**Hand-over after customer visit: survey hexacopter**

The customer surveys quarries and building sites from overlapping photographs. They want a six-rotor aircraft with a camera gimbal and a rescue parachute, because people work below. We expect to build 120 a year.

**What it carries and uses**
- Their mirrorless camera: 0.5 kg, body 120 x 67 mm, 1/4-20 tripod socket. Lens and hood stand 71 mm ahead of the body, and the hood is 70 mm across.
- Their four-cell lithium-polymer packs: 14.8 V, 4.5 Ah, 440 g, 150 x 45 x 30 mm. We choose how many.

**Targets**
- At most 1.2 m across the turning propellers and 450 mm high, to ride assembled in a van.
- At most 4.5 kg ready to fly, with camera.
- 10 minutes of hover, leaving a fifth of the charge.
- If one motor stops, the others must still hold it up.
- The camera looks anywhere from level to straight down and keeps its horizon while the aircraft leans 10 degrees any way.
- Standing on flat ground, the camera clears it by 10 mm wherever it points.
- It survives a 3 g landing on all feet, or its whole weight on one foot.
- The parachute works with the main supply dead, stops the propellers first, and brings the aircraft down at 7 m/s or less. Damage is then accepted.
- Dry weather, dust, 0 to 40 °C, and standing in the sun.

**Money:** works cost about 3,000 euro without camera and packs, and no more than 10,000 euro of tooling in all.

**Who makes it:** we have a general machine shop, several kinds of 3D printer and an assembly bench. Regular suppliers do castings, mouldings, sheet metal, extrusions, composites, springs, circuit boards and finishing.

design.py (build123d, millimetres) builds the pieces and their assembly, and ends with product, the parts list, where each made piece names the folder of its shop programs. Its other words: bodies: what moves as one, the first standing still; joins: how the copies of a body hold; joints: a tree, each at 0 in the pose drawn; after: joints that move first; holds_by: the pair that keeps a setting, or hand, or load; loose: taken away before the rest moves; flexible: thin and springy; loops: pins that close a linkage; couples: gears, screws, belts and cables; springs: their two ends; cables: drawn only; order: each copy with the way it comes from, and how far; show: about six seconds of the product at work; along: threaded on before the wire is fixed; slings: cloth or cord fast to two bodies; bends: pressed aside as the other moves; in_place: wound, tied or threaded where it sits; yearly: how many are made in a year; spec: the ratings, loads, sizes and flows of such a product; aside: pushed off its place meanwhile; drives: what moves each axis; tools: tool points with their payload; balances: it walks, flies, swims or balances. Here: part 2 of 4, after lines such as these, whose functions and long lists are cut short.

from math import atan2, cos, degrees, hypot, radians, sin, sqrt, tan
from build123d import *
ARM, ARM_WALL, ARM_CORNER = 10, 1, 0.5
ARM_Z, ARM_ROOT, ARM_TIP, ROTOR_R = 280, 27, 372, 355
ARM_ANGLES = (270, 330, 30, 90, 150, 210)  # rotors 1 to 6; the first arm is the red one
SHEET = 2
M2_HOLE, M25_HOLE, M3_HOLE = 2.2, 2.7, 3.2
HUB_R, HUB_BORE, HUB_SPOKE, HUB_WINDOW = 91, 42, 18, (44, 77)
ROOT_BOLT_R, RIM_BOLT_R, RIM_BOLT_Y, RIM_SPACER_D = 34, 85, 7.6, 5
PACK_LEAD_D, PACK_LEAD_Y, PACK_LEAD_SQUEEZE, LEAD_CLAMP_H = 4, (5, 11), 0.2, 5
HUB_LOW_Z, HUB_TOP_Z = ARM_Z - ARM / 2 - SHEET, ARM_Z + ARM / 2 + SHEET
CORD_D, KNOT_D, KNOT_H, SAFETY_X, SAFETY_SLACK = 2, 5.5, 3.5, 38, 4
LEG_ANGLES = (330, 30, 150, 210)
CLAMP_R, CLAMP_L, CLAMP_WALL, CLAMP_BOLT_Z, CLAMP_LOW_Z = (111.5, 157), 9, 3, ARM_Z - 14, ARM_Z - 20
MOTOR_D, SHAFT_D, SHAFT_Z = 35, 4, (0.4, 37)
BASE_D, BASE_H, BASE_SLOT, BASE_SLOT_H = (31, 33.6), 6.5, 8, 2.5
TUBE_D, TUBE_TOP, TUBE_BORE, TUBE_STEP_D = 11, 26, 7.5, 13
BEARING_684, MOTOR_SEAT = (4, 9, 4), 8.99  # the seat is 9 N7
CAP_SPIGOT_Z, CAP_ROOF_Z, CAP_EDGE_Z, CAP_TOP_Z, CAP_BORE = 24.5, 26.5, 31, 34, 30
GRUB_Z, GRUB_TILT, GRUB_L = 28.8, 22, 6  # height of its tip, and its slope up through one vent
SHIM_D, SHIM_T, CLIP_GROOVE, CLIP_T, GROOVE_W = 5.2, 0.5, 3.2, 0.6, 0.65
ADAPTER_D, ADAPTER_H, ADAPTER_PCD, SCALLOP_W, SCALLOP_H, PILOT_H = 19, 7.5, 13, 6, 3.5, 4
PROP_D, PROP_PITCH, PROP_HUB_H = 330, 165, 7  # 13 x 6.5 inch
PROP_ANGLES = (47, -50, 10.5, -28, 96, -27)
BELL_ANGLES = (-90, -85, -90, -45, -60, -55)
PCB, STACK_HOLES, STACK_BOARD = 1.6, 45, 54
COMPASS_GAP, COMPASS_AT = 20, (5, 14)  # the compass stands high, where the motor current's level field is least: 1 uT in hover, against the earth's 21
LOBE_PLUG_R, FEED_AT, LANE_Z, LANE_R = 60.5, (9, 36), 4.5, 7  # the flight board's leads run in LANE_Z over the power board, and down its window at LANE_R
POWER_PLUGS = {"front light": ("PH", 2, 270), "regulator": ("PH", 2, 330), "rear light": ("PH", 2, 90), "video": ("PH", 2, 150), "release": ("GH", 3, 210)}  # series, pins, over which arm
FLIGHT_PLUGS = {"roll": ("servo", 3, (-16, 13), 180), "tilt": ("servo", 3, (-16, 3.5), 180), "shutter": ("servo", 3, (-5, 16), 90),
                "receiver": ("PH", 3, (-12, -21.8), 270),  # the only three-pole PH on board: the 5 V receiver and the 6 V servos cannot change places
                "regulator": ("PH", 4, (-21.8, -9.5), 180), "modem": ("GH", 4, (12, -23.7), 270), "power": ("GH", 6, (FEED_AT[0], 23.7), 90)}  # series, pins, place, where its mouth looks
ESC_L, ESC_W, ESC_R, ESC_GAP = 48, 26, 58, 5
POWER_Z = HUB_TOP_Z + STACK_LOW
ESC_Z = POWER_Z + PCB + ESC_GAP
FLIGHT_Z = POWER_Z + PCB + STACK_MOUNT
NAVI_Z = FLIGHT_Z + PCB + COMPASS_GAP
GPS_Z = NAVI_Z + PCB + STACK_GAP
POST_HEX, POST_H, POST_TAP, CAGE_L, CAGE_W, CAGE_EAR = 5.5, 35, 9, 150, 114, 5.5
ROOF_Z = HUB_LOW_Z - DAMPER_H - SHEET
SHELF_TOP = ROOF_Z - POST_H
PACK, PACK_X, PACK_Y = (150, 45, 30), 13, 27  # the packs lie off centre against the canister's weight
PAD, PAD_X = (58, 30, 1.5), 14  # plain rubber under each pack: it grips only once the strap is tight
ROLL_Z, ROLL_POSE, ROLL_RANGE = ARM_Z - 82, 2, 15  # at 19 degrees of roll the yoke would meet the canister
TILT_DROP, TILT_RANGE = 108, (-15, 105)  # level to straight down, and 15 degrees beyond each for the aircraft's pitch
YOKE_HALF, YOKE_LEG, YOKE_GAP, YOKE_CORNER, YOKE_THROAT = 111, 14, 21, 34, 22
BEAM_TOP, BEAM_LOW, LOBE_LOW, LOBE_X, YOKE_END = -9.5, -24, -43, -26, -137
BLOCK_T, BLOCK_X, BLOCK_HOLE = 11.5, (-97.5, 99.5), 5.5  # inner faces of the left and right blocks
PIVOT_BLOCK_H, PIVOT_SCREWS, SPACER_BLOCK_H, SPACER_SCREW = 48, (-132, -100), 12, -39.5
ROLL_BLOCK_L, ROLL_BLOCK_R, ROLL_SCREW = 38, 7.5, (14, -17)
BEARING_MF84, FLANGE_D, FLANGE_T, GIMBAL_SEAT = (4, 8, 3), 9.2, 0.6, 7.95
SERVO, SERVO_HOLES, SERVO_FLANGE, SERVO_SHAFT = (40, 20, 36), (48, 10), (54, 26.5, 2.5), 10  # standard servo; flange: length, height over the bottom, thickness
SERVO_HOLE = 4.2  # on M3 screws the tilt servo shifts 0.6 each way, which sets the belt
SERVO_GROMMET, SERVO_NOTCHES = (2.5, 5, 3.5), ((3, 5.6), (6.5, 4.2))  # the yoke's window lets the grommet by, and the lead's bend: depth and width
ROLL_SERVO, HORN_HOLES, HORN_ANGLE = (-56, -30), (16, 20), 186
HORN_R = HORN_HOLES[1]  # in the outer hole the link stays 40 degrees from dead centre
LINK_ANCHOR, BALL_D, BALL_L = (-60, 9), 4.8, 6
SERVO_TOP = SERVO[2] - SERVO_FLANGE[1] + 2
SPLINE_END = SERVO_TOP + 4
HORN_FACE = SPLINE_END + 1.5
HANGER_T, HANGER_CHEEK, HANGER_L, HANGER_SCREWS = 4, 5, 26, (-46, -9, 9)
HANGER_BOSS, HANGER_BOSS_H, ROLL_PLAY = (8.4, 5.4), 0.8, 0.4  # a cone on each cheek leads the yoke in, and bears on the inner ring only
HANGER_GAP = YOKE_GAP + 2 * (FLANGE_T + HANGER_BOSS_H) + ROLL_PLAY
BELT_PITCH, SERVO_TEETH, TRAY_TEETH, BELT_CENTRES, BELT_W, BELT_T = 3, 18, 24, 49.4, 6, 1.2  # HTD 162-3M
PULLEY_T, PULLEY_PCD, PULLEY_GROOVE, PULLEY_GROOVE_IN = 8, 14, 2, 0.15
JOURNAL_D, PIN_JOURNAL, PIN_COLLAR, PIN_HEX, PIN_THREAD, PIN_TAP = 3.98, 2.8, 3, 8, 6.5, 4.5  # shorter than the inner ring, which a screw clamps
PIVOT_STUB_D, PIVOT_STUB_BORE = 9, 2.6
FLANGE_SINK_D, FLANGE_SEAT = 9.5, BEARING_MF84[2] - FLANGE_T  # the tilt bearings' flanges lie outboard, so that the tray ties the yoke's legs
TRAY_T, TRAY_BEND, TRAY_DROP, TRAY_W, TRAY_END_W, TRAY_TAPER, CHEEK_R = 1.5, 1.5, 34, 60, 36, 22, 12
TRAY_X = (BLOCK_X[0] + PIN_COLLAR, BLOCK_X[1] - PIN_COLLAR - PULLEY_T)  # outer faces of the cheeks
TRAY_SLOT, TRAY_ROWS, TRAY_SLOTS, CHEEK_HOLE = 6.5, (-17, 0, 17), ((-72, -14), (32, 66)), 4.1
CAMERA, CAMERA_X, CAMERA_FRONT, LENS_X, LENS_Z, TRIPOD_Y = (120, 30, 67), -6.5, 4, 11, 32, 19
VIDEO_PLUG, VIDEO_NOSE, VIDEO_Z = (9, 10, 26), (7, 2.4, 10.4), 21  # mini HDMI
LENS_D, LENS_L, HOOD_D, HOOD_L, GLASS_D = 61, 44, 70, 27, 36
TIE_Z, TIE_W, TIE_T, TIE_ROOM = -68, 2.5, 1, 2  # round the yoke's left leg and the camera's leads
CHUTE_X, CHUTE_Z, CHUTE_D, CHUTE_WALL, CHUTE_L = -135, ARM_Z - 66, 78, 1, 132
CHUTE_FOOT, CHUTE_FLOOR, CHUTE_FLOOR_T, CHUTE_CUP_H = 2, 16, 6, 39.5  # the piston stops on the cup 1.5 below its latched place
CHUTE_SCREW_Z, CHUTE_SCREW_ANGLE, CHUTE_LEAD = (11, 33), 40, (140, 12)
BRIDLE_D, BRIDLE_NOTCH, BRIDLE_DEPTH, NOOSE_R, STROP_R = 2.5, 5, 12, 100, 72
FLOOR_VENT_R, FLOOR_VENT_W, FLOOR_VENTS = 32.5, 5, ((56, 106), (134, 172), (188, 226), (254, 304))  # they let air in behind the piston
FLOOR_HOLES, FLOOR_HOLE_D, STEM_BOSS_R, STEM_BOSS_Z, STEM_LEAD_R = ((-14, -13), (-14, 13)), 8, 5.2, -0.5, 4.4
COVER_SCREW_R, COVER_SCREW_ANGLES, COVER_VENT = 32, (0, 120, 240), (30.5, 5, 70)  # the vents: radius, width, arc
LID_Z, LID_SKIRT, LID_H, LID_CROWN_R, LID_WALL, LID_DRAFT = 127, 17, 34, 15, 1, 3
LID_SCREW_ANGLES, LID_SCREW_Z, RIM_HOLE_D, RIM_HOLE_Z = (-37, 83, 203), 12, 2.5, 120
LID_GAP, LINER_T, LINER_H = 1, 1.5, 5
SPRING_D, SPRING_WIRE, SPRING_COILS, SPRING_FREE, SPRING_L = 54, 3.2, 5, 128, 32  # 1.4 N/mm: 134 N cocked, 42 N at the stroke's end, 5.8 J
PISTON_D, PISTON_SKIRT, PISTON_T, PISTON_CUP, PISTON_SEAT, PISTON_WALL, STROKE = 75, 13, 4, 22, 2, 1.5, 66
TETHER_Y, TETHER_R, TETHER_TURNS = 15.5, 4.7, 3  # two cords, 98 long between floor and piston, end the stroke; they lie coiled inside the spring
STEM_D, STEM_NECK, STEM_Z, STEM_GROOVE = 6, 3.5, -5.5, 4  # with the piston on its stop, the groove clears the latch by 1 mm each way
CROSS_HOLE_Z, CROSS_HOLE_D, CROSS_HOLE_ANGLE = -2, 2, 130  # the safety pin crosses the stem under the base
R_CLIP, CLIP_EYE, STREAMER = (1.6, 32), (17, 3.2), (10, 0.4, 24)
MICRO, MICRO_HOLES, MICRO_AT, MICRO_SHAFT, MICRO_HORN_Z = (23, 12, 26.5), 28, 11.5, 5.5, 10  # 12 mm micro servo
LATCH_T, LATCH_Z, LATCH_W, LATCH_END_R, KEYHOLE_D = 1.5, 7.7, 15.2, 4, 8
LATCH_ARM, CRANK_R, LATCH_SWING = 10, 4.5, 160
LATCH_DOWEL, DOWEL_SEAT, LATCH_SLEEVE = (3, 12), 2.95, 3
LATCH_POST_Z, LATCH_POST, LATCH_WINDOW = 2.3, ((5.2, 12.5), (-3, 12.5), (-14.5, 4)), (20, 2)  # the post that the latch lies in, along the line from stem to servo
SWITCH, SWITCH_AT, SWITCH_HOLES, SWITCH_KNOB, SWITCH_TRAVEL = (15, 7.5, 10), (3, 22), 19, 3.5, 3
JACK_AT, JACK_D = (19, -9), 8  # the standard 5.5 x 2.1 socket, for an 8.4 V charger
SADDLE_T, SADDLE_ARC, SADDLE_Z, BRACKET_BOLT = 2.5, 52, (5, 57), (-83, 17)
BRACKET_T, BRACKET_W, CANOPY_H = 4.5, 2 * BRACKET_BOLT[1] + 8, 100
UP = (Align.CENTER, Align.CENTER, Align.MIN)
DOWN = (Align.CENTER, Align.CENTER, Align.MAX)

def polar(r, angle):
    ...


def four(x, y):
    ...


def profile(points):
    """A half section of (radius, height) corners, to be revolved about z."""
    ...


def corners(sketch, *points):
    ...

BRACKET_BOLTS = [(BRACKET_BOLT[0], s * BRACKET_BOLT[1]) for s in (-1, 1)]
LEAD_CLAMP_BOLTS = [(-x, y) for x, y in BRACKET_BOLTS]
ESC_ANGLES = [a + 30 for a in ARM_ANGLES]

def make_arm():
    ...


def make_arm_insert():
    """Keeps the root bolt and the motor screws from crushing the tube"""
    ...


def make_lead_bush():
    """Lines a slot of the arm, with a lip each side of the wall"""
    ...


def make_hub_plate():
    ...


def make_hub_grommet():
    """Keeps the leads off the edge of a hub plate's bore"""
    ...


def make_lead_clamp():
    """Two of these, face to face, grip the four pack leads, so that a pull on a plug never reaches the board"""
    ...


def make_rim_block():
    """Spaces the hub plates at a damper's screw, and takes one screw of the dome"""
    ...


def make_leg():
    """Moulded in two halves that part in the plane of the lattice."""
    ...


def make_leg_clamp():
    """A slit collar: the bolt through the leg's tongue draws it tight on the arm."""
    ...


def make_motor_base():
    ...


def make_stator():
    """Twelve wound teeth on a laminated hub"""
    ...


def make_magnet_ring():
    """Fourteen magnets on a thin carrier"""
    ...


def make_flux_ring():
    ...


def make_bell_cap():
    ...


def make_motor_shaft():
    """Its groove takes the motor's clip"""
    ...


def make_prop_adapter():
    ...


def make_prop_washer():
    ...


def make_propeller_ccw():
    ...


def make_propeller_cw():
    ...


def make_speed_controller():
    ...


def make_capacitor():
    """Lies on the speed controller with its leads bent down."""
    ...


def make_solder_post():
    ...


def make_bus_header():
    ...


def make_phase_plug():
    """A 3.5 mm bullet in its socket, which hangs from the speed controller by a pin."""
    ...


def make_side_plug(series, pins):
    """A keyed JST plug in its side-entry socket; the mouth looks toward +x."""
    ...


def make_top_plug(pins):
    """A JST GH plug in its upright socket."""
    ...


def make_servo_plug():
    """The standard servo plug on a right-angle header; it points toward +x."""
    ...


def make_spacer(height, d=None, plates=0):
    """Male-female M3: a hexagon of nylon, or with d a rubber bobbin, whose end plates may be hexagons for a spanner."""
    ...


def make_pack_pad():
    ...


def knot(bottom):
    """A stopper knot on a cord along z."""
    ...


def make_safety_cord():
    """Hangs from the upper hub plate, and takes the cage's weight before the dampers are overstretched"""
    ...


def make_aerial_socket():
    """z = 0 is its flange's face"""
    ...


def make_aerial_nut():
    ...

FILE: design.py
# ======== Camera mount
BLOCK_SCREWS = [(x + (BLOCK_HOLE if x > 0 else -BLOCK_HOLE), z) for x in BLOCK_X for z in (*PIVOT_SCREWS, SPACER_SCREW)]
YOKE_SCREWS = BLOCK_SCREWS + [(s * ROLL_SCREW[0], ROLL_SCREW[1]) for s in (-1, 1)]
ROLL_SERVO_SCREWS = [(ROLL_SERVO[0] + x, ROLL_SERVO[1] + z) for x, z in four(SERVO_HOLES[0] / 2, SERVO_HOLES[1] / 2)]
TILT_SERVO_Z = -TILT_DROP + BELT_CENTRES - SERVO_SHAFT
TILT_SERVO_SCREWS = [(y, TILT_SERVO_Z + z) for y, z in four(SERVO_HOLES[1] / 2, SERVO_HOLES[0] / 2)]
SPACER_BLOCK_Z = TILT_SERVO_Z + SERVO[0] / 2 + (SERVO_HOLE - 3) / 2
PULLEY_SCREWS = [polar(PULLEY_PCD / 2, a) for a in (30, 150, 270)]


def make_yoke_plate():
    inner = YOKE_HALF - YOKE_LEG
    with BuildPart() as plate:
        with BuildSketch() as outline:
            Polygon((-YOKE_HALF, YOKE_END), (-inner, YOKE_END), (-inner, LOBE_LOW), (LOBE_X, LOBE_LOW), (LOBE_X, BEAM_LOW), (inner, BEAM_LOW),
                    (inner, YOKE_END), (YOKE_HALF, YOKE_END), (YOKE_HALF, BEAM_TOP), (-YOKE_HALF, BEAM_TOP), align=None)
            fillet(corners(outline, (YOKE_HALF, BEAM_TOP), (-YOKE_HALF, BEAM_TOP)), YOKE_CORNER)
            fillet(corners(outline, (inner, BEAM_LOW)), YOKE_THROAT)
            fillet(corners(outline, (-inner, LOBE_LOW), (LOBE_X, BEAM_LOW)), 3)
            fillet(corners(outline, (LOBE_X, LOBE_LOW), *[(s * x, YOKE_END) for s in (-1, 1) for x in (inner, YOKE_HALF)]), 1)
            with Locations(ROLL_SERVO):
                RectangleRounded(SERVO[0] + 0.6, SERVO[1] + 0.6, 1.2, mode=Mode.SUBTRACT)
                with Locations((SERVO[0] / 2, 0)):
                    for depth, width in SERVO_NOTCHES:
                        RectangleRounded(2 * depth, width, 1.2, mode=Mode.SUBTRACT)
            with Locations(*ROLL_SERVO_SCREWS):
                Circle(M3_HOLE / 2, mode=Mode.SUBTRACT)
            with Locations(*YOKE_SCREWS):
                Circle(M25_HOLE / 2, mode=Mode.SUBTRACT)
        extrude(amount=SHEET)
    return plate.part


def leg_block(low, height, plate_screws, servo_z, bearing_z=None):
    """A length of acetal bar between the yoke's plates; x runs outward from its inner face."""
    with BuildPart() as block:
        with Locations((BLOCK_T / 2, 0, low)):
            Box(BLOCK_T, YOKE_GAP, height, align=UP)
        with Locations(Plane.XZ), Locations(*[(BLOCK_HOLE, z) for z in plate_screws]):
            Hole(1.25)
        with Locations(Plane.YZ), Locations(*[(s * SERVO_HOLES[1] / 2, servo_z) for s in (-1, 1)]):
            Hole(1.5)
        if bearing_z:
            with Locations(Plane.YZ.offset(BLOCK_T)), Locations((0, bearing_z)):
                CounterBoreHole(GIMBAL_SEAT / 2, FLANGE_SINK_D / 2, BLOCK_T - FLANGE_SEAT)
    return block.part


def make_pivot_block():
    return leg_block(YOKE_END, PIVOT_BLOCK_H, PIVOT_SCREWS, TILT_SERVO_Z - SERVO_HOLES[0] / 2, -TILT_DROP)


def make_spacer_block():
    return leg_block(SPACER_BLOCK_Z, SPACER_BLOCK_H, [SPACER_SCREW], TILT_SERVO_Z + SERVO_HOLES[0] / 2)


def make_roll_block():
    """Carries the two roll bearings above the yoke's beam"""
    with BuildPart() as block:
        with BuildSketch() as outline:
            with Locations((0, (BEAM_TOP + BEAM_LOW) / 2)):
                RectangleRounded(ROLL_BLOCK_L, BEAM_TOP - BEAM_LOW - 1, 2)
            Circle(ROLL_BLOCK_R)
            Rectangle(2 * ROLL_BLOCK_R, -BEAM_LOW / 2, align=(Align.CENTER, Align.MAX))
            fillet(corners(outline, *[(s * ROLL_BLOCK_R, BEAM_TOP - 0.5) for s in (-1, 1)]), 4.5)
            Circle(GIMBAL_SEAT / 2, mode=Mode.SUBTRACT)
            with Locations(*YOKE_SCREWS[-2:]):
                Circle(1.25, mode=Mode.SUBTRACT)
        extrude(amount=YOKE_GAP / 2, both=True)
    return block.part


HANGER_TOP = SHELF_TOP - SHEET - ROLL_Z
HANGER_W = HANGER_GAP + 2 * HANGER_CHEEK
ANCHOR_FACE = -YOKE_GAP / 2 - SHEET - HORN_FACE


def make_roll_hanger():
    """A clevis under the shelf, with an outrigger for the roll link's ball"""
    with BuildPart() as hanger:
        with BuildSketch(Plane.XZ):
            Circle(6)
            Polygon((-5.7, -1.9), (5.7, -1.9), (HANGER_L / 2 - 2, HANGER_TOP - 1), (-HANGER_L / 2 + 2, HANGER_TOP - 1), align=None)
        extrude(amount=HANGER_W / 2, both=True)
        Box(HANGER_L, HANGER_GAP, 2 * HANGER_TOP, mode=Mode.SUBTRACT)
        with Locations(*[Plane((0, s * HANGER_GAP / 2, 0), z_dir=(0, -s, 0)) for s in (-1, 1)]):
            Cone(HANGER_BOSS[0] / 2, HANGER_BOSS[1] / 2, HANGER_BOSS_H, align=UP)
        with BuildSketch(Plane.XY.offset(HANGER_TOP)):
            Polygon((HANGER_L / 2, -HANGER_W / 2), (HANGER_L / 2, HANGER_W / 2), (-HANGER_L / 2, HANGER_W / 2), (LINK_ANCHOR[0] - 5, 5),
                    (LINK_ANCHOR[0] - 5, ANCHOR_FACE), (LINK_ANCHOR[0] + 5, ANCHOR_FACE), (-HANGER_L / 2, -HANGER_W / 2), align=None)
            with Locations(*[(x, 0) for x in HANGER_SCREWS]):
                Circle(1.7, mode=Mode.SUBTRACT)
            with Locations((-27, -4)):
                RectangleRounded(18, 16, 4, mode=Mode.SUBTRACT)
        extrude(amount=-HANGER_T)
        with BuildSketch(Plane.XZ.offset(-ANCHOR_FACE)):
            with Locations(LINK_ANCHOR):
                Circle(4)
                Rectangle(8, HANGER_TOP - LINK_ANCHOR[1] - 1, align=(Align.CENTER, Align.MIN))
                Circle(M2_HOLE / 2, mode=Mode.SUBTRACT)
        extrude(amount=-6)
        with Locations(Plane.XZ):
            Hole(SHAFT_D / 2 + 0.01)
    return hanger.part


ROLL_PIN_L, ROLL_CLIP_SEAT = HANGER_W + 5.8, HANGER_W / 2 + ROLL_PLAY
ROLL_PIN_GROOVES = (-ROLL_CLIP_SEAT - GROOVE_W, ROLL_CLIP_SEAT)


def make_roll_pin():
    """With a groove for a DIN 6799 3.2 clip at each end"""
    with BuildPart() as pin:
        Cylinder(SHAFT_D / 2, ROLL_PIN_L)
        chamfer(pin.edges().filter_by(GeomType.CIRCLE), 0.3)
        with BuildSketch(*[Plane.XY.offset(z) for z in ROLL_PIN_GROOVES]):
            Circle(SHAFT_D)
            Circle(CLIP_GROOVE / 2, mode=Mode.SUBTRACT)
        extrude(amount=GROOVE_W, mode=Mode.SUBTRACT)
    return pin.part


def journal():
    """The half section of a tilt journal, from its collar up; the shoulder bears on the inner ring only."""
    r, top = JOURNAL_D / 2, PIN_COLLAR + PIN_JOURNAL
    return [(SHIM_D / 2, PIN_COLLAR - FLANGE_T), (SHIM_D / 2, PIN_COLLAR), (r, PIN_COLLAR), (r, top - 0.3), (r - 0.3, top), (0, top)]


def make_pivot_pin():
    """A journal on +z, tapped M2.5 for the screw that keeps it in its bearing, an M4 thread on -z, and a hexagon between them"""
    r = SHAFT_D / 2
    with BuildPart() as pin:
        revolve(profile([(0, -PIN_THREAD), (r - 0.5, -PIN_THREAD), (r, -PIN_THREAD + 0.5), (r, -1.2), (r - 0.5, -1.2), (r - 0.5, 0), (SHIM_D / 2, 0), *journal()]))
        with BuildSketch():
            RegularPolygon(PIN_HEX / 2, 6, major_radius=False)
        extrude(amount=PIN_COLLAR - FLANGE_T)
        with Locations((0, 0, PIN_COLLAR + PIN_JOURNAL)):
            Hole(1.25, PIN_TAP)
            Hole(1.025, PIN_TAP + 0.7)
    return pin.part


def make_pivot_stub():
    """The idle side's journal: one bolt clamps the inner ring, this and the tray's cheek"""
    with BuildPart() as stub:
        revolve(profile([(0, 0), (PIVOT_STUB_D / 2, 0), (PIVOT_STUB_D / 2, PIN_COLLAR - FLANGE_T), *journal()]))
        Hole(PIVOT_STUB_BORE / 2)
    return stub.part


def pulley_r(teeth):
    """Outside radius of an HTD 3M pulley."""
    return teeth * BELT_PITCH / 6.283 - 0.38


def pulley_teeth(teeth):
    with BuildSketch() as wheel:
        Circle(pulley_r(teeth))
        with PolarLocations(pulley_r(teeth) - PULLEY_GROOVE_IN, teeth):
            Circle(PULLEY_GROOVE / 2, mode=Mode.SUBTRACT)
    return wheel.sketch


def make_tilt_pulley():
    with BuildPart() as pulley:
        extrude(pulley_teeth(TRAY_TEETH), PULLEY_T)
        Hole(2)
        with Locations(*PULLEY_SCREWS):
            Hole(1.25)
    return pulley.part


def make_servo_pulley():
    """Flanged, with a hub that is splined for the servo; z = 0 is the spline's end."""
    with BuildPart() as pulley:
        extrude(Pos(0, 0, 2) * pulley_teeth(SERVO_TEETH), BELT_W + 1)
        with Locations((0, 0, 1.6), (0, 0, BELT_W + 3.4)):
            Cylinder(10, 0.8)
        with Locations((0, 0, -3.5)):
            Cylinder(4.5, 5, align=UP)
        Cylinder(3, 4, align=DOWN, mode=Mode.SUBTRACT)
        Hole(1.6)
        with Locations((0, 0, 3)):
            Cylinder(3.2, 8, align=UP, mode=Mode.SUBTRACT)
    return pulley.part


def belt_loop(out):
    big, small = pulley_r(TRAY_TEETH) + out, pulley_r(SERVO_TEETH) + out
    lean = (big - small) / BELT_CENTRES
    across = sqrt(1 - lean * lean)
    low, high = [(s * big * across, big * lean) for s in (-1, 1)], [(s * small * across, BELT_CENTRES + small * lean) for s in (-1, 1)]
    with BuildSketch() as loop:
        with BuildLine():
            ThreePointArc(low[0], (0, -big), low[1])
            Line(low[1], high[1])
            ThreePointArc(high[1], (0, BELT_CENTRES + small), high[0])
            Line(high[0], low[0])
        make_face()
    return loop.sketch


def make_tilt_belt():
    with BuildPart() as belt:
        extrude(belt_loop(BELT_T), BELT_W)
        extrude(belt_loop(0.01), BELT_W, mode=Mode.SUBTRACT)
    return belt.part


TRAY_OUT = TRAY_BEND + TRAY_T
TRAY_LOW = -TRAY_DROP - TRAY_T
CHEEK_FOOT = 4  # straight edge above the bend


def tray_floor():
    """The flat between the two bends."""
    left, right = TRAY_X[0] + TRAY_OUT, TRAY_X[1] - TRAY_OUT
    side = [(right, -TRAY_END_W / 2), (right, TRAY_END_W / 2), (right - CHEEK_FOOT, TRAY_END_W / 2), (right - CHEEK_FOOT - TRAY_TAPER, TRAY_W / 2),
            (left + CHEEK_FOOT + TRAY_TAPER, TRAY_W / 2), (left + CHEEK_FOOT, TRAY_END_W / 2), (left, TRAY_END_W / 2)]
    with BuildSketch() as floor:
        Polygon(*side, *[(x, -y) for x, y in reversed(side[2:])], align=None)
        fillet([v for v in floor.vertices() if abs(v.Y) > TRAY_W / 2 - 1], 10)
        for a, b in TRAY_SLOTS:
            with Locations(*[((a + b) / 2, y) for y in TRAY_ROWS]):
                SlotOverall(b - a, TRAY_SLOT, mode=Mode.SUBTRACT)
        with Locations((LENS_X, 0)):  # for the camera's 1/4-20 tripod screw
            SlotOverall(TRAY_W - 12, TRAY_SLOT, rotation=90, mode=Mode.SUBTRACT)
    return floor.sketch


def tray_cheek(driven):
    """One cheek above its bend, about the tilt axis."""
    low = TRAY_LOW + TRAY_OUT
    foot = (TRAY_END_W / 2, low + CHEEK_FOOT)
    touch = polar(CHEEK_R, degrees(atan2(foot[1], foot[0]) + atan2(sqrt(hypot(*foot) ** 2 - CHEEK_R ** 2), CHEEK_R)))
    with BuildSketch() as cheek:
        with BuildLine():
            Polyline((-touch[0], touch[1]), (-foot[0], foot[1]), (-foot[0], low), (foot[0], low), foot, touch)
            ThreePointArc(touch, (0, CHEEK_R), (-touch[0], touch[1]))
        make_face()
        Circle((CHEEK_HOLE if driven else M25_HOLE) / 2, mode=Mode.SUBTRACT)
        if driven:
            with Locations(*PULLEY_SCREWS):
                Circle(M25_HOLE / 2, mode=Mode.SUBTRACT)
    return cheek.sketch


def make_camera_tray():
    floor, cheeks = tray_floor(), (tray_cheek(False), tray_cheek(True))
    with BuildPart() as tray:
        extrude(Pos(0, 0, TRAY_LOW) * floor, TRAY_T, dir=(0, 0, 1))
        for x, way, cheek in zip(TRAY_X, (1, -1), cheeks):
            extrude(Plane.YZ.offset(x) * cheek, TRAY_T, dir=(way, 0, 0))
            with BuildSketch(Plane.XZ):
                with Locations((x + way * TRAY_OUT, TRAY_LOW + TRAY_OUT)):
                    Circle(TRAY_OUT)
                    Circle(TRAY_BEND, mode=Mode.SUBTRACT)
                    Rectangle(TRAY_OUT, TRAY_OUT, align=(Align.MAX if way > 0 else Align.MIN, Align.MAX), mode=Mode.INTERSECT)
            extrude(amount=TRAY_END_W / 2, both=True)
    return tray.part


def make_servo_case():
    """Standard size; z = 0 is the flange's underside and the output stands at +x."""
    length, low, thick = SERVO_FLANGE
    with BuildPart() as case:
        with BuildSketch(Plane.XY.offset(-low)):
            RectangleRounded(*SERVO[:2], 1.5)
        extrude(amount=SERVO[2])
        chamfer(case.faces().sort_by(Axis.Z)[0].edges(), 0.8)
        with BuildSketch(Plane.XY.offset(5 - low), Plane.XY.offset(-4)):  # the seams of its three parts
            Rectangle(SERVO[0] + 2, SERVO[1] + 2)
            RectangleRounded(SERVO[0] - 0.6, SERVO[1] - 0.6, 1.2, mode=Mode.SUBTRACT)
        extrude(amount=0.4, mode=Mode.SUBTRACT)
        with BuildSketch():
            RectangleRounded(length, SERVO[1] - 1, 1.5)
            with GridLocations(*SERVO_HOLES, 2, 2):
                Circle(SERVO_HOLE / 2, mode=Mode.SUBTRACT)
        extrude(amount=thick)
        with Locations((SERVO_SHAFT, 0, SERVO[2] - low)):
            Cylinder(6.5, 2, align=UP)
        with Locations((SERVO_SHAFT, 0, SERVO_TOP)):
            Hole(3.02, 6)
        with BuildSketch(Plane.XY.offset(-low)):  # the lead's grommet
            with Locations((SERVO[0] / 2, 0)):
                RectangleRounded(2 * SERVO_GROMMET[0], SERVO_GROMMET[1], 1)
        extrude(amount=SERVO_GROMMET[2])
    return case.part


def make_servo_output():
    """The 25-tooth spline, tapped M3."""
    with BuildPart() as output:
        with Locations((0, 0, SPLINE_END)):
            Cylinder(3, 10, align=DOWN)
            Hole(1.5, 7)
    return output.part


def make_servo_horn():
    """Aluminium, 25-tooth socket, tapped M2; z = 0 is its face."""
    with BuildPart() as horn:
        with BuildSketch():
            Circle(5)
            with Locations((HORN_R / 2, 0)):
                SlotCenterToCenter(HORN_R, 7)
        extrude(amount=-2.5)
        Cylinder(4.5, 5, align=DOWN)
        with Locations((0, 0, -1.5)):
            Cylinder(3, 4, align=DOWN, mode=Mode.SUBTRACT)
        Hole(1.6)
        with Locations(*[(r, 0) for r in HORN_HOLES]):
            Hole(1)
    return horn.part


def make_link_ball():
    with BuildPart() as ball:
        Sphere(BALL_D / 2)
        Cylinder(1.6, BALL_L)
        Hole(1.02)
    return ball.part


def make_roll_link(length):
    """Two nylon rod ends on an M2 rod."""
    with BuildPart() as link:
        with Locations((0, 0), (length, 0)):
            Cylinder(3.8, 3)
        with Locations(Plane.YZ):
            Cylinder(1, length, align=UP)
            with Locations((0, 0, 9), (0, 0, length - 9)):
                Cylinder(1.9, 12)
        with Locations((0, 0), (length, 0)):
            Sphere(BALL_D / 2 + 0.03, mode=Mode.SUBTRACT)
    return link.part


def bayonet():
    """The ring and lugs by which the lens locks in the body, and the hood on the lens"""
    with BuildPart() as ring:
        revolve(profile([(21, 0), (23, 0), (23, 1.5), (24.5, 1.5), (24.5, 3), (21, 3)]))
    return ring.part


def make_camera():
    """Mirrorless body with grip, shutter button, dials, strap lugs and mount; origin at its tripod socket."""
    (length, depth, height), x, front = CAMERA, CAMERA_X - LENS_X, CAMERA_FRONT - TRIPOD_Y
    left, right = x - length / 2, x + length / 2
    with BuildPart() as camera:
        with BuildSketch():
            with Locations((x, front + depth / 2)):
                RectangleRounded(length, depth, 4)
        extrude(amount=height)
        fillet(camera.faces().sort_by(Axis.Z)[-1].edges(), 2)
        with BuildSketch():
            with Locations((left + 17, front)):
                RectangleRounded(33, 32, 11)
        extrude(amount=height - 9)
        with Locations((left + 18, front - 7, height - 9)):
            Cylinder(7, 1.5, align=UP)
            Cylinder(4.5, 3, align=UP)
        with Locations((left + 28, front + 14, height)):
            Cylinder(9, 2.5, align=UP)
        with Locations((left + 10, front + 17, height)):
            Cylinder(7, 1.5, align=UP)
        with Locations(Plane.XZ.offset(-front) * Pos(0, LENS_Z)):
            Cylinder(LENS_D / 2, 3, align=UP)
        with Locations(Plane.XZ.offset(3 - front) * Pos(0, LENS_Z) * Rot(180, 0, 0)):
            add(bayonet(), mode=Mode.SUBTRACT)
        with BuildSketch(Plane.XZ.offset(-front - 10)):
            with Locations((left - 2, height - 10), (right + 2, height - 10)):
                Circle(3.5)
                Circle(1.5, mode=Mode.SUBTRACT)
        extrude(amount=1, both=True)
        with Locations(Plane.XZ.offset(-front) * Pos(left + 37, height - 8)):  # focusing lamp
            Hole(2, 0.6)
        with Locations((x + 8, front + depth, height / 2 - 3)):  # screen
            Box(76, 4, 46)
        with Locations((right - VIDEO_NOSE[0] / 2, 0, VIDEO_Z)):
            Box(*VIDEO_NOSE, mode=Mode.SUBTRACT)
        Cylinder(6.35 / 2, 6.5, align=UP, mode=Mode.SUBTRACT)
    return camera.part


def make_video_plug():
    """x = 0 is the camera's side."""
    with BuildPart() as plug:
        with Locations((VIDEO_PLUG[0] / 2, 0)):
            Box(*VIDEO_PLUG)
        fillet(plug.edges().filter_by(Axis.X), 1.5)
        with Locations((-VIDEO_NOSE[0] / 2, 0)):
            Box(*VIDEO_NOSE)
    return plug.part


def make_lens():
    r = LENS_D / 2
    with BuildPart() as lens:
        revolve(profile([(0, 0), (r, 0), (r, 8), (r - 1, 8), (r - 1, 10), (r, 10), (r, 30), (r - 1, 30), (r - 1, 32), (r, 32), (r, LENS_L - 6), (0, LENS_L - 6)]))
        with Locations(Pos(0, 0, LENS_L - 6), Rot(180, 0, 0)):
            add(bayonet())
    return lens.part


def make_front_glass():
    with BuildPart() as glass:
        with BuildSketch(Plane.XZ):
            with BuildLine():
                Polyline((0, 5), (0, 0), (GLASS_D / 2, 0), (GLASS_D / 2, 3))
                RadiusArc((GLASS_D / 2, 3), (0, 5), -100)
            make_face()
        revolve()
    return glass.part


def make_lens_hood():
    r, mouth = LENS_D / 2, HOOD_D / 2
    with BuildPart() as hood:
        revolve(profile([(GLASS_D / 2, 0), (r + 1, 0), (mouth - 1, 8), (mouth, HOOD_L + 3), (mouth - 1.5, HOOD_L + 3), (mouth - 2.5, 18), (r, 17), (r, 9), (r - 6, 9),
                         (GLASS_D / 2 - 1, 4), (GLASS_D / 2 - 1, 3.35), (GLASS_D / 2, 3)]))
        add(bayonet(), mode=Mode.SUBTRACT)
    return hood.part


def make_camera_screw():
    with BuildPart() as screw:
        Cylinder(9, 3, align=UP)
        chamfer(screw.edges().filter_by(GeomType.CIRCLE).sort_by(Axis.Z)[-1], 0.8)
        Cylinder(6.35 / 2, 6.5, align=DOWN)
    return screw.part


def make_cable_tie():
    """Its head lies on the leg's outer side, and the leads pass behind the rear plate."""
    with BuildPart() as tie:
        with BuildSketch():
            with Locations((0, TIE_ROOM / 2)):
                RectangleRounded(YOKE_LEG + 2 * TIE_T, YOKE_GAP + 2 * SHEET + TIE_ROOM + 2 * TIE_T, TIE_T)
                Rectangle(YOKE_LEG, YOKE_GAP + 2 * SHEET + TIE_ROOM, mode=Mode.SUBTRACT)
        extrude(amount=TIE_W / 2, both=True)
        with Locations((-YOKE_LEG / 2, 0)):
            Box(4, 4.5, TIE_W + 2, align=(Align.MAX, Align.CENTER, Align.CENTER))
    return tie.part


# ======== Parachute launcher
CHUTE_SCREWS = [(s * CHUTE_SCREW_ANGLE, z) for z in CHUTE_SCREW_Z for s in (-1, 1)]
CHUTE_BORE = CHUTE_D - 2 * CHUTE_WALL
SPRING_Z = CHUTE_FLOOR + CHUTE_FLOOR_T
PISTON_Z = SPRING_Z + SPRING_L
CRANK_AXIS = (MICRO_AT, MICRO_SHAFT)
LATCH_WAY, LATCH_CENTRES = degrees(atan2(MICRO_SHAFT, MICRO_AT)), LATCH_ARM + hypot(*CRANK_AXIS)  # from the latch's dowel over the stem to the servo
LATCH_PIVOT = polar(-LATCH_ARM, LATCH_WAY)
CRANK_END = polar(CRANK_R, LATCH_SWING / 2)
LATCH_TURN = degrees(atan2(CRANK_END[1], LATCH_CENTRES + CRANK_END[0]))  # each way from that line
LATCH_ROOF = LATCH_Z + LATCH_T + 0.1
SWITCH_SCREWS = [(SWITCH_AT[0] + s * SWITCH_HOLES / 2, SWITCH_AT[1]) for s in (-1, 1)]
BASE_R, BASE_WALL = CHUTE_BORE / 2 - 0.55, 1.6
COVER_SCREWS = [polar(COVER_SCREW_R, a) for a in COVER_SCREW_ANGLES]
TETHER_HOLES = [(0, s * TETHER_Y) for s in (1, -1)]


def radial(r, angle, z):
    return Plane((*polar(r, angle), z), z_dir=(*polar(1, angle), 0))


def arc(r, start, end):
    return Edge.make_circle(r, start_angle=0, end_angle=end - start).rotate(Axis.Z, start)


def make_canister():
    with BuildPart() as tube:
        with BuildSketch(Plane.XY.offset(CHUTE_FOOT)):
            Circle(CHUTE_D / 2)
            Circle(CHUTE_BORE / 2, mode=Mode.SUBTRACT)
        extrude(amount=CHUTE_L)
        with Locations(*[radial(CHUTE_D / 2, a, z) for a, z in CHUTE_SCREWS]):
            Hole(M3_HOLE / 2, 3)
        with Locations(*[radial(CHUTE_D / 2, a, RIM_HOLE_Z) for a in LID_SCREW_ANGLES]):  # they let the air out as the canopy is packed
            Hole(RIM_HOLE_D / 2, 3)
        with Locations(radial(CHUTE_D / 2, *CHUTE_LEAD)):  # for the release lead
            Hole(2.5, 3)
        with BuildSketch(Plane.YZ):  # the bridle comes in under the cap, and leaves upward with the canopy
            with Locations((0, CHUTE_FOOT + CHUTE_L)):
                SlotOverall(2 * BRIDLE_DEPTH, BRIDLE_NOTCH, rotation=90)
        extrude(amount=CHUTE_D, mode=Mode.SUBTRACT)
    return tube.part


def make_rim_foam():
    """Its ends leave the bridle's notch open"""
    with BuildPart() as foam:
        with BuildSketch():
            Circle(CHUTE_D / 2 + LINER_T)
            Circle(CHUTE_D / 2, mode=Mode.SUBTRACT)
            Rectangle(CHUTE_D, BRIDLE_NOTCH + 1, align=(Align.MIN, Align.CENTER), mode=Mode.SUBTRACT)
        extrude(amount=-LINER_H)
    return foam.part

def make_canister_base():
    """A cup with a raised floor: spring and servo stand on it, latch, receiver and cell lie under it"""
    r, inner, seat, guide = BASE_R, BASE_R - BASE_WALL, SPRING_D / 2 + 0.5, STEM_D / 2 + 0.25
    with BuildPart() as base:
        revolve(profile([(inner, 0), (CHUTE_D / 2, 0), (CHUTE_D / 2, CHUTE_FOOT), (r, CHUTE_FOOT), (r, CHUTE_CUP_H - 0.6), (r - 0.6, CHUTE_CUP_H), (inner, CHUTE_CUP_H),
                         (inner, SPRING_Z), (seat + 1.2, SPRING_Z), (seat + 1.2, SPRING_Z + 3), (seat, SPRING_Z + 3), (seat, SPRING_Z),
                         (0, SPRING_Z), (0, CHUTE_FLOOR), (inner, CHUTE_FLOOR)]))
        with BuildSketch(Plane.XY.offset(LATCH_POST_Z).rotated((0, 0, LATCH_WAY))) as post:  # its window guides the latch, and takes the spring's pull
            Polygon(*LATCH_POST, *[(x, -y) for x, y in reversed(LATCH_POST)], align=None)
            fillet(post.vertices(), 3)
        extrude(amount=CHUTE_FLOOR - LATCH_POST_Z)
        with Locations((0, 0, STEM_BOSS_Z)):  # the safety pin bears on this boss
            Cylinder(STEM_BOSS_R, LATCH_POST_Z - STEM_BOSS_Z, align=UP)
        with BuildSketch(Plane.XY.offset(LATCH_ROOF).rotated((0, 0, LATCH_WAY))):  # the window goes on through the wall, where the latch slides in
            with Locations((LATCH_POST[0][0] + 1, 0)):
                Rectangle(CHUTE_D, LATCH_WINDOW[0], align=(Align.MAX, Align.CENTER))
        extrude(amount=-LATCH_WINDOW[1], mode=Mode.SUBTRACT)
        with Locations((0, 0, SPRING_Z)):
            CounterSinkHole(guide, STEM_LEAD_R, counter_sink_angle=50)
        with Locations(Pos(*LATCH_PIVOT, LATCH_POST_Z) * Rot(180, 0, 0)):
            CounterSinkHole(DOWEL_SEAT / 2, DOWEL_SEAT / 2 + 0.3, LATCH_DOWEL[1] + 1.5, 90)
        with BuildSketch(Plane.XY.offset(CHUTE_FOOT)):  # two pads carry the tube under the saddle's screws
            for side in (-1, 1):
                Rectangle(CHUTE_D, 7, rotation=side * CHUTE_SCREW_ANGLE)
            Rectangle(CHUTE_D, CHUTE_D, align=(Align.MIN, Align.CENTER), mode=Mode.INTERSECT)
            Circle(CHUTE_BORE / 2 - 0.1, mode=Mode.INTERSECT)
            Circle(r - 1, mode=Mode.SUBTRACT)
        extrude(amount=CHUTE_CUP_H - CHUTE_FOOT - 2)
        with Locations(*[radial(r - 0.5, a, z) for a, z in CHUTE_SCREWS]):
            Cylinder(3.5, r - SPRING_D / 2 - 1.5, align=DOWN)
        with BuildSketch(Plane.XY.offset(SHEET)):  # bosses for the cover
            for angle in COVER_SCREW_ANGLES:
                with Locations(polar(COVER_SCREW_R + 1, angle)):
                    SlotCenterToCenter(2, 6, rotation=angle)
        extrude(amount=CHUTE_FLOOR - SHEET)
        with Locations(Plane.YX.offset(-SHEET)), Locations(*[(y, x) for x, y in COVER_SCREWS]):
            Hole(0.85, 7)
        with Locations(*[radial(CHUTE_BORE / 2, a, z) for a, z in CHUTE_SCREWS]):
            Hole(1.15, 7)
        with Locations(radial(r, *CHUTE_LEAD)):
            Hole(2.5, 3)
        with BuildSketch(Plane.XY.offset(CHUTE_FLOOR)):
            with Locations((MICRO_AT, 0)):
                Rectangle(MICRO[1] + 0.5, MICRO[0] + 0.5)
            with Locations(*[(MICRO_AT, s * MICRO_HOLES / 2) for s in (-1, 1)]):
                Circle(0.85)
            with Locations(*TETHER_HOLES):
                Circle(M3_HOLE / 2)
            with Locations(*FLOOR_HOLES):  # the servo's lead goes down the first
                Circle(FLOOR_HOLE_D / 2)
            for start, end in FLOOR_VENTS:
                SlotArc(arc(FLOOR_VENT_R, start, end), FLOOR_VENT_W)
        extrude(amount=CHUTE_FLOOR_T, mode=Mode.SUBTRACT)
    return base.part


def make_canister_cover():
    """Shuts the latch, the receiver and the cell in, and carries their switch and charging socket; its slots look down and feed the floor's vents"""
    r, width, span = COVER_VENT
    with BuildPart() as cover:
        with BuildSketch():
            Circle(BASE_R - BASE_WALL - 0.35)
            for angle in COVER_SCREW_ANGLES:
                SlotArc(arc(r, angle + 60 - span / 2, angle + 60 + span / 2), width, mode=Mode.SUBTRACT)
            with Locations(*COVER_SCREWS):
                Circle(1.25, mode=Mode.SUBTRACT)
            Circle(STEM_BOSS_R + 0.5, mode=Mode.SUBTRACT)
            with Locations(JACK_AT):
                Circle(JACK_D / 2 + 0.1, mode=Mode.SUBTRACT)
            with Locations(SWITCH_AT):
                RectangleRounded(SWITCH_KNOB + SWITCH_TRAVEL + 1.5, SWITCH_KNOB + 1.5, 1.2, mode=Mode.SUBTRACT)
            with Locations(*SWITCH_SCREWS):
                Circle(M2_HOLE / 2, mode=Mode.SUBTRACT)
        extrude(amount=SHEET)
    return cover.part


def make_canister_bracket():
    """A saddle on the canister and a flange under the hub"""
    r, (low, top), plate = CHUTE_D / 2, SADDLE_Z, HUB_LOW_Z - CHUTE_Z
    bolts = [(x - CHUTE_X, y) for x, y in BRACKET_BOLTS]
    with BuildPart() as bracket:
        with BuildSketch(Plane.XY.offset(low)):
            Circle(r + SADDLE_T)
            Polygon((0, 0), polar(2 * r, -SADDLE_ARC), polar(2 * r, SADDLE_ARC), align=None, mode=Mode.INTERSECT)
        extrude(amount=top - low)
        with BuildSketch(Plane.XY.offset(top)):
            Polygon((26, -28), (bolts[0][0] + 6, bolts[0][1] - 6), (bolts[1][0] + 6, bolts[1][1] + 6), (26, 28), align=None)
        extrude(amount=-BRACKET_T)
        with BuildSketch(Plane.XY.offset(top)):
            with Locations((bolts[0][0] + 1, 0)):
                Rectangle(10, 2 * bolts[1][1] + 10)
        extrude(amount=plate - top)
        for y in (-9, 9):  # gussets
            with BuildSketch(Plane.XZ.offset(y)):
                Polygon((r - 2, top - 17), (r + SADDLE_T - 1, top - 17), (bolts[0][0] + 5, top - 4), (r - 2, top - 4), align=None)
            extrude(amount=1.5, both=True)
        Cylinder(r, plate, align=UP, mode=Mode.SUBTRACT)
        with Locations(*[radial(r + SADDLE_T, a, z) for a, z in CHUTE_SCREWS]):
            Hole(1.65, 5)
        with Locations(*[(*b, plate) for b in bolts]):
            Hole(1.7, 8)
    return bracket.part


def make_bracket_block():
    """Makes both hub plates carry the canister's bracket"""
    with BuildPart() as block:
        Box(ARM, BRACKET_W, ARM)
        with Locations(*[(0, y) for _, y in BRACKET_BOLTS]):
            Hole(1.7)
    return block.part


LID_R = CHUTE_D / 2 + LID_GAP + LID_WALL + (CHUTE_FOOT + CHUTE_L - LID_Z) * tan(radians(LID_DRAFT))  # its skirt wedges on the foam round the tube's rim


def lid_body(wall, below=0):
    slope = tan(radians(LID_DRAFT))
    edge, crown = (LID_R - wall - LID_SKIRT * slope, LID_SKIRT - wall * 0.55), (LID_CROWN_R - wall * 0.3, LID_H - wall)
    with BuildSketch() as section:
        Polygon((0, -below), (LID_R - wall + below * slope, -below), edge, crown, (0, crown[1]), align=None)
        fillet(corners(section, edge, crown), 3 - wall)
    return Solid.revolve(Plane.XZ * section.face(), 360, Axis.Z)


def make_canister_cap():
    with BuildPart() as cap:
        add(lid_body(0))
        add(lid_body(LID_WALL, 2), mode=Mode.SUBTRACT)
        with Locations(*[radial(LID_R, a, LID_SCREW_Z) for a in LID_SCREW_ANGLES]):  # for the lanyard's three screws
            Hole(M3_HOLE / 2, 4)
    return cap.part


def make_piston():
    """A cup for the canopy on a skirt round the spring, too long to cock in the tube; z = 0 is the spring's seat"""
    r, inner, seat, top = PISTON_D / 2, PISTON_D / 2 - PISTON_WALL, SPRING_D / 2 + 0.5, PISTON_T + PISTON_CUP
    with BuildPart() as piston:
        revolve(profile([(0, 0), (seat, 0), (seat, -PISTON_SEAT), (inner, -PISTON_SEAT), (inner, -PISTON_SKIRT), (r - 0.5, -PISTON_SKIRT), (r, 0.5 - PISTON_SKIRT),
                         (r, top), (inner + 1, top), (inner, top - 2), (inner, PISTON_T), (0, PISTON_T)]))
        with Locations((0, 0), *TETHER_HOLES):
            Hole(M3_HOLE / 2)
    return piston.part


def make_piston_cord():
    """Knotted under the base's floor and on the piston, and taut at the stroke's end; z = 0 is the floor's top"""
    r, straight = CORD_D / 2, 2.5
    with BuildPart() as cord:
        with BuildLine() as coil:
            Helix((SPRING_L - 2 * straight) / TETHER_TURNS, SPRING_L - 2 * straight, TETHER_R, (-TETHER_R, 0, straight))
        with BuildSketch(Plane(coil.line @ 0, z_dir=coil.line % 0)):
            Circle(r - 0.1)
        sweep(is_frenet=True)
        with Locations((0, 0, -CHUTE_FLOOR_T)):
            Cylinder(r, CHUTE_FLOOR_T + straight + r, align=UP)
        with Locations((0, 0, SPRING_L + PISTON_T)):
            Cylinder(r, PISTON_T + straight + r, align=DOWN)
        add(knot(-CHUTE_FLOOR_T - KNOT_H))
        add(knot(SPRING_L + PISTON_T))
    return cord.part


def make_piston_stem():
    """The latch lies in its groove, and the safety pin in the hole through its tail"""
    r, top = STEM_D / 2, PISTON_Z
    with BuildPart() as stem:
        revolve(profile([(0, STEM_Z), (r - 1, STEM_Z), (r, STEM_Z + 1), (r, LATCH_Z), (STEM_NECK / 2, LATCH_Z), (STEM_NECK / 2, LATCH_Z + STEM_GROOVE), (r, LATCH_Z + STEM_GROOVE), (r, top), (0, top)]))
        with Locations((0, 0, top)):
            Hole(1.5, POST_TAP)
            Hole(1.25, POST_TAP + 1.5)
        with Locations(radial(r, CROSS_HOLE_ANGLE, CROSS_HOLE_Z)):
            Hole(CROSS_HOLE_D / 2)
    return stem.part


def make_ejector_spring():
    with BuildPart() as spring:
        Cylinder(SPRING_D / 2, SPRING_L, align=UP)
        Hole(SPRING_D / 2 - SPRING_WIRE)
    return spring.part


def make_latch():
    """A greased lever about the origin: a keyhole holds the stem, and the servo's crank runs in the slot at its end; shut or open, the crank stands near dead centre"""
    shut, (near, far) = polar(LATCH_ARM, -LATCH_TURN), (LATCH_CENTRES + CRANK_END[0], LATCH_CENTRES + CRANK_R + 0.3)
    with BuildPart() as latch:
        with BuildSketch():
            with Locations((0, 0), (far, 0)):
                Circle(LATCH_END_R)
            with Locations((LATCH_ARM, 0)):
                Circle(LATCH_W / 2)
            make_hull()
            Circle(LATCH_DOWEL[0] / 2 + 0.1, mode=Mode.SUBTRACT)
            SlotCenterPoint((shut[0], 0), shut, STEM_NECK + 0.5, mode=Mode.SUBTRACT)
            with Locations(polar(LATCH_ARM, LATCH_TURN)):
                Circle(KEYHOLE_D / 2, mode=Mode.SUBTRACT)
            SlotCenterPoint(((near + far) / 2, 0), (far, 0), LATCH_SLEEVE + 0.3, mode=Mode.SUBTRACT)
        extrude(amount=LATCH_T)
    return latch.part


def make_micro_servo_case():
    """z = 0 is the tabs' face on the output's side"""
    with BuildPart() as case:
        with Locations((0, 0, 4)):
            Box(*MICRO, align=DOWN)
        Box(MICRO_HOLES + 4.5, MICRO[1], 2, align=DOWN)
        with Locations((MICRO_SHAFT, 0, 4)):
            Cylinder(5.9, 4.5, align=UP)
        with Locations((MICRO_SHAFT, 0, 8.5)):
            Hole(2.42, 4)
        with GridLocations(MICRO_HOLES, 1, 2, 1):
            Hole(1.2, 2)
    return case.part


def make_micro_servo_output():
    """Spline and disc horn; z = 0 is the horn's face"""
    with BuildPart() as output:
        Cylinder(7, 3, align=DOWN)
        Cylinder(2.4, 7.5, align=DOWN)
        with GridLocations(2 * CRANK_R, 1, 2, 1):
            Hole(1, 3)
    return output.part


def make_safety_pin():
    """An R-clip, with its straight leg along x through the stem and its waved leg sprung over it"""
    (wire, length), (x, r) = R_CLIP, CLIP_EYE
    waist, over = wire + 0.2, (STEM_D + wire) / 2 - 0.2
    with BuildPart() as pin:
        with BuildLine():
            Line((x + r + wire / 2 - length, 0), (x, 0))
            CenterArc(CLIP_EYE, r, -90, 180)
            Spline((x, 2 * r), (x / 2, waist), (0, over), (-over - 1.5, waist + 0.4), (-over - 5, over), tangents=[(-1, 0), (-1, 0), (-1, 0), (-1, 0), (-1, 1)])
        with BuildSketch(Plane.YZ.offset(x + r + wire / 2 - length)):
            Circle(wire / 2)
        sweep()
    return pin.part


def make_streamer():
    """Hangs by its loop on the safety pin, which is pulled before each flight"""
    (width, thick, length), loop = STREAMER, R_CLIP[0] / 2 + 0.3
    with BuildPart() as streamer:
        with BuildSketch(Plane.XZ):
            with Locations((0, -loop - length / 2)):
                RectangleRounded(width, length, 3)
            Circle(loop + 0.7)
            Circle(loop, mode=Mode.SUBTRACT)
        extrude(amount=thick / 2, both=True)
    return streamer.part


def make_switch_case():
    """A slide switch with two tapped ears; z = 0 lies on the cover"""
    with BuildPart() as case:
        Box(*SWITCH, align=UP)
        Box(SWITCH_HOLES + 4, SWITCH[1], 1.2, align=UP)
        with GridLocations(SWITCH_HOLES, 1, 2, 1):
            Hole(1)
        Box(SWITCH_KNOB + SWITCH_TRAVEL, SWITCH_KNOB + 0.2, 2.1, align=UP, mode=Mode.SUBTRACT)
    return case.part


def make_switch_knob():
    """Stands 2 mm out of the cover"""
    with BuildPart() as knob:
        with Locations((0, 0, 2)):
            Box(SWITCH_KNOB, SWITCH_KNOB, SHEET + 4, align=DOWN)
        chamfer(knob.faces().sort_by(Axis.Z)[0].edges(), 0.3)
    return knob.part


def make_charging_socket():
    """z = 0 is the panel's face"""
    with BuildPart() as socket:
        revolve(profile([(0, -13), (3.25, -13), (3.25, -8), (JACK_D / 2, -8), (JACK_D / 2, 0), (5, 0), (5, 2), (2.85, 2), (2.85, -7), (1, -7), (1, 1), (0, 1)]))
    return socket.part


def make_canopy():
    """Two square metres of ripstop nylon with its lines, as packed: the cap is pushed down on it"""
    with BuildPart() as canopy:
        Cylinder(CHUTE_BORE / 2 - 2.8, CANOPY_H, align=UP)
        fillet(canopy.faces().sort_by(Axis.Z)[0].edges(), 5)
        add(Pos(0, 0, LID_Z - PISTON_Z - PISTON_T) * lid_body(LID_WALL, LID_Z), mode=Mode.INTERSECT)
        with Locations((0, 0), *TETHER_HOLES):
            Cylinder(5, KNOT_H + 0.5, align=UP, mode=Mode.SUBTRACT)
    return canopy.part


def make_rubber_band():
    with BuildPart() as band:
        Torus(CHUTE_D / 2 + 0.8, 0.8)
    return band.part


def make_bridle_knot():
    """The bridle's noose round the red arm, with its knot and tail."""
    r, under, back = BRIDLE_D / 2, -ARM / 2 - SHEET - BRIDLE_D / 2 - 0.2, STROP_R - NOOSE_R
    with BuildPart() as noose:
        with BuildLine(Plane.YZ.offset(back)):  # its end goes on under the hub and round the front spokes, so that it cannot slide along the arm
            FilletPolyline(*four(HUB_SPOKE / 2 + r + 0.2, -under), radius=1.2 * r, close=True)
        with BuildSketch(Plane.XZ):
            with Locations((back, under)):
                Circle(r)
        sweep()
        with Locations(Plane.YZ * Pos(0, under)):
            Cylinder(r - 0.1, -back, align=DOWN)
        with Locations(Plane.YZ):
            Torus(8.1, r)
        with Locations((0, 0, 10.5), (0, 0, 13), (0, 0, 15.5)):
            Torus(2.2, 1.5)
        with Locations((0, 0, 8)):
            Cylinder(r, 26, align=UP)
    return noose.part


def make_riser_knot():
    """Where the bridle is bent on to the canopy's riser."""
    with BuildPart() as bend:
        with Locations((0, 0, -1.2), (0, 0, 1.2)):
            Torus(2.2, 1.5)
        Cylinder(BRIDLE_D / 2, 6)
    return bend.part


# ======== Standard parts
HEADS = {("ISO4762", 2): (3.8, 2), ("ISO4762", 2.5): (4.5, 2.5), ("ISO4762", 3): (5.5, 3), ("ISO7380", 2.5): (4.7, 1.4), ("ISO7380", 3): (5.7, 1.65),
         ("ISO7045", 2): (4, 1.6), ("ISO7045", 2.5): (5, 2.1), ("ISO7045", 3): (5.6, 2.4), ("TAPPING", 2.2): (4.2, 1.8), ("TAPPING", 2.9): (5.5, 2.4)}
NUTS = {("ISO4032", 2): (4, 1.6), ("ISO4032", 3): (5.5, 2.4), ("ISO10511", 6): (10, 7), ("ISO10511", 3): (5.5, 4), ("ISO10511", 2.5): (5, 2.75), ("ISO4035", 8): (13, 4)}


def make_screw(standard, d, length):
    head, high = HEADS[standard, d]
    with BuildPart() as screw:
        Cylinder(head / 2, high, align=UP)
        fillet(screw.edges().filter_by(GeomType.CIRCLE).sort_by(Axis.Z)[-1], 0.3 if standard == "ISO4762" else high * 0.75)
        with BuildSketch(Plane.XY.offset(high)):
            RegularPolygon(d * 0.36, 6, major_radius=False)
        extrude(amount=-high * 0.55, mode=Mode.SUBTRACT)
        Cylinder(d / 2, length, align=DOWN)
    return screw.part


def make_grub_screw():
    with BuildPart() as screw:
        Cylinder(1.5, GRUB_L, align=DOWN)
        chamfer(screw.edges().filter_by(GeomType.CIRCLE).sort_by(Axis.Z)[0], 0.35)
        with BuildSketch():
            RegularPolygon(0.75, 6, major_radius=False)
        extrude(amount=-2, mode=Mode.SUBTRACT)
    return screw.part


def make_nut(standard, d):
    flats, high = NUTS[standard, d]
    with BuildPart() as nut:
        with BuildSketch():
            RegularPolygon(flats / 2, 6, major_radius=False)
        extrude(amount=high * (0.7 if standard == "ISO10511" else 1))
        Cylinder(flats / 2 - 0.15, high, align=UP)
        Hole(d / 2)
    return nut.part


def make_ring(bore, outside, width, flange=False):
    """A bearing's ring, a shim or a sleeve."""
    with BuildPart() as ring:
        Cylinder(outside / 2, width, align=UP)
        if flange:
            Cylinder(FLANGE_D / 2, FLANGE_T, align=UP)
        Hole(bore / 2)
    return ring.part


def make_dowel(d, length):
    with BuildPart() as dowel:
        Cylinder(d / 2, length, align=UP)
        chamfer(dowel.edges().filter_by(GeomType.CIRCLE), 0.3)
    return dowel.part


def make_e_clip():
    with BuildPart() as clip:
        with BuildSketch():
            Circle(3.5)
            Circle(CLIP_GROOVE / 2, mode=Mode.SUBTRACT)
            Rectangle(4, 2.7, align=(Align.MIN, Align.CENTER), mode=Mode.SUBTRACT)
        extrude(amount=CLIP_T)
    return clip.part


# ======== Where things stand
def facing(point, way):
    """A place whose z points that way: where a screw's head or a nut looks."""
    return Plane(point, z_dir=way).location


def spot(place, x=0, y=0, z=0):
    return [round(v, 3) for v in (place * Pos(x, y, z)).position]


def toward(place, x=0, y=0, z=0):
    return [round(v, 5) for v in (place * Pos(x, y, z)).position - place.position]


WORLD, FLIP = Location(), Rot(180, 0, 0)
ARMS = [Rot(0, 0, a) * Pos(0, 0, ARM_Z) for a in ARM_ANGLES]
MOTORS = [arm * Pos(ROTOR_R, 0, ARM / 2) for arm in ARMS]
BELLS = [Pos(place.position) * Rot(0, 0, a) for place, a in zip(MOTORS, BELL_ANGLES)]
PROPS = [Pos(place.position) * Pos(0, 0, CAP_TOP_Z + ADAPTER_H + PROP_HUB_H / 2) * Rot(0, 0, a) for place, a in zip(MOTORS, PROP_ANGLES)]
MOTOR_BEARINGS = [place * Pos(0, 0, z) for place in MOTORS for z in (BASE_SLOT_H, TUBE_TOP - BEARING_684[2])]
CLAMPS = [Rot(0, 0, a) * Pos(r, 0, ARM_Z) for a in LEG_ANGLES for r in CLAMP_R]
ESCS = [Rot(0, 0, a - 90) * Pos(0, ESC_R, ESC_Z) for a in ESC_ANGLES]
LOBE_PLUGS = {name: Rot(0, 0, angle) * Pos(LOBE_PLUG_R, 0, POWER_Z + PCB) for name, (_, _, angle) in POWER_PLUGS.items()}
EDGE_PLUGS = {name: Pos(*at, FLIGHT_Z + PCB) * Rot(0, 0, way) for name, (_, _, at, way) in FLIGHT_PLUGS.items()}
RIBBONS = ((FLIGHT_Z, NAVI_Z, -1), (NAVI_Z, GPS_Z, 1))  # lower and upper board, side
LEAD_CLAMP = Pos(LEAD_CLAMP_BOLTS[0][0], 0, HUB_LOW_Z - LEAD_CLAMP_H)
PACKS = [Pos(PACK_X, s * PACK_Y, SHELF_TOP + PAD[2]) for s in (-1, 1)]
PLUGS = [Pos(163, -30, 200) * Rot(0, 115, 0) * Rot(75, 0, 0), Pos(137, 55, 223) * Rot(0, 35, 0) * Rot(75, 0, 0)]
CHUTE = Pos(CHUTE_X, 0, CHUTE_Z)
RELEASE_PLUG = Pos(-106, -48, 233) * Rot(0, -58, 0)
LATCH = CHUTE * Pos(*LATCH_PIVOT, LATCH_Z) * Rot(0, 0, LATCH_WAY + LATCH_TURN)
CRANK = CHUTE * Pos(*CRANK_AXIS, MICRO_HORN_Z) * Rot(0, 0, LATCH_WAY + LATCH_SWING / 2) * FLIP
SAFETY_PIN = CHUTE * Pos(0, 0, CROSS_HOLE_Z) * Rot(0, 0, CROSS_HOLE_ANGLE)
SWITCH_CASE = CHUTE * Pos(*SWITCH_AT, SHEET)
LID = CHUTE * Pos(0, 0, LID_Z)
LID_SCREW_R = LID_R - LID_SCREW_Z * tan(radians(LID_DRAFT))
RISER_KNOT = Plane((-96.5, -42, ARM_Z + 7.5), z_dir=(-0.3, 1, 0.1)).location
HANGER = Pos(0, 0, ROLL_Z)
YOKE = HANGER * Rot(0, ROLL_POSE, 0)
TRAY = YOKE * Pos(0, 0, -TILT_DROP)
ON_TRAY = TRAY * Pos(LENS_X, TRIPOD_Y, -TRAY_DROP)
LENS = TRAY * Pos(LENS_X, CAMERA_FRONT - 3, LENS_Z - TRAY_DROP) * Rot(90, 0, 0)
YOKE_FACE = YOKE_GAP / 2 + SHEET
BLOCKS = [YOKE * Pos(BLOCK_X[0], 0, 0) * Rot(0, 0, 180), YOKE * Pos(BLOCK_X[1], 0, 0)]
GIMBAL_BEARINGS = [YOKE * facing((0, s * (YOKE_GAP / 2 + FLANGE_T), 0), (0, -s, 0)) for s in (-1, 1)] + [block * facing((BEARING_MF84[2], 0, -TILT_DROP), (-1, 0, 0)) for block in BLOCKS]
ROLL_CASE = YOKE * Pos(ROLL_SERVO[0], -YOKE_FACE, ROLL_SERVO[1]) * Rot(90, 0, 0)
TILT_CASE = YOKE * Plane((BLOCK_X[1] + BLOCK_T + SERVO_FLANGE[2], 0, TILT_SERVO_Z), x_dir=(0, 0, 1), z_dir=(-1, 0, 0)).location
ROLL_OUTPUT, TILT_OUTPUT = ROLL_CASE * Pos(SERVO_SHAFT, 0, 0), TILT_CASE * Pos(SERVO_SHAFT, 0, 0)
HORN = ROLL_OUTPUT * Pos(0, 0, HORN_FACE) * Rot(0, 0, HORN_ANGLE)
HORN_BALL, ANCHOR_BALL = HORN * Pos(HORN_R, 0, BALL_L / 2), HANGER * facing((LINK_ANCHOR[0], HORN.position.Y - BALL_L / 2, LINK_ANCHOR[1]), (0, -1, 0))
LINK_WAY = ANCHOR_BALL.position - HORN_BALL.position
LINK = Plane(HORN_BALL.position, x_dir=LINK_WAY, z_dir=(0, -1, 0)).location
PULLEY = TRAY * Plane.YZ.offset(TRAY_X[1]).location
ROOF_TOP = ROOF_Z + SHEET

if __name__ == "__main__":
    arm, hub_plate, rim_block, leg, clamp = make_arm(), make_hub_plate(), make_rim_block(), make_leg(), make_leg_clamp()
    insert, tall_spacer = make_arm_insert(), make_spacer(COMPASS_GAP)
    base, stator, magnets, flux_ring, bell_cap = make_motor_base(), make_stator(), make_magnet_ring(), make_flux_ring(), make_bell_cap()
    shaft, adapter, prop_washer, prop_cw, prop_ccw = make_motor_shaft(), make_prop_adapter(), make_prop_washer(), make_propeller_cw(), make_propeller_ccw()
    outer_684, inner_684, outer_mf84, inner_mf84 = make_ring(6, *BEARING_684[1:]), make_ring(4, 5.6, 4), make_ring(5.6, *BEARING_MF84[1:], True), make_ring(4, 5.3, 3)
    shim, e_clip, grub, bush = make_ring(4.05, SHIM_D, SHIM_T), make_e_clip(), make_grub_screw(), make_lead_bush()
    esc, capacitor, solder_post, header = make_speed_controller(), make_capacitor(), make_solder_post(), make_bus_header()
    phase_plug, supply_plug, servo_plug, ribbon_plug = make_phase_plug(), make_side_plug("PH", 2), make_servo_plug(), make_top_plug(5)
    rim_spacer, grommet, lead_clamp, bracket_block = make_ring(M3_HOLE, RIM_SPACER_D, ARM), make_hub_grommet(), make_lead_clamp(), make_bracket_block()
    safety_cord, piston_cord, pad, aerial_socket, aerial_nut = make_safety_cord(), make_piston_cord(), make_pack_pad(), make_aerial_socket(), make_aerial_nut()
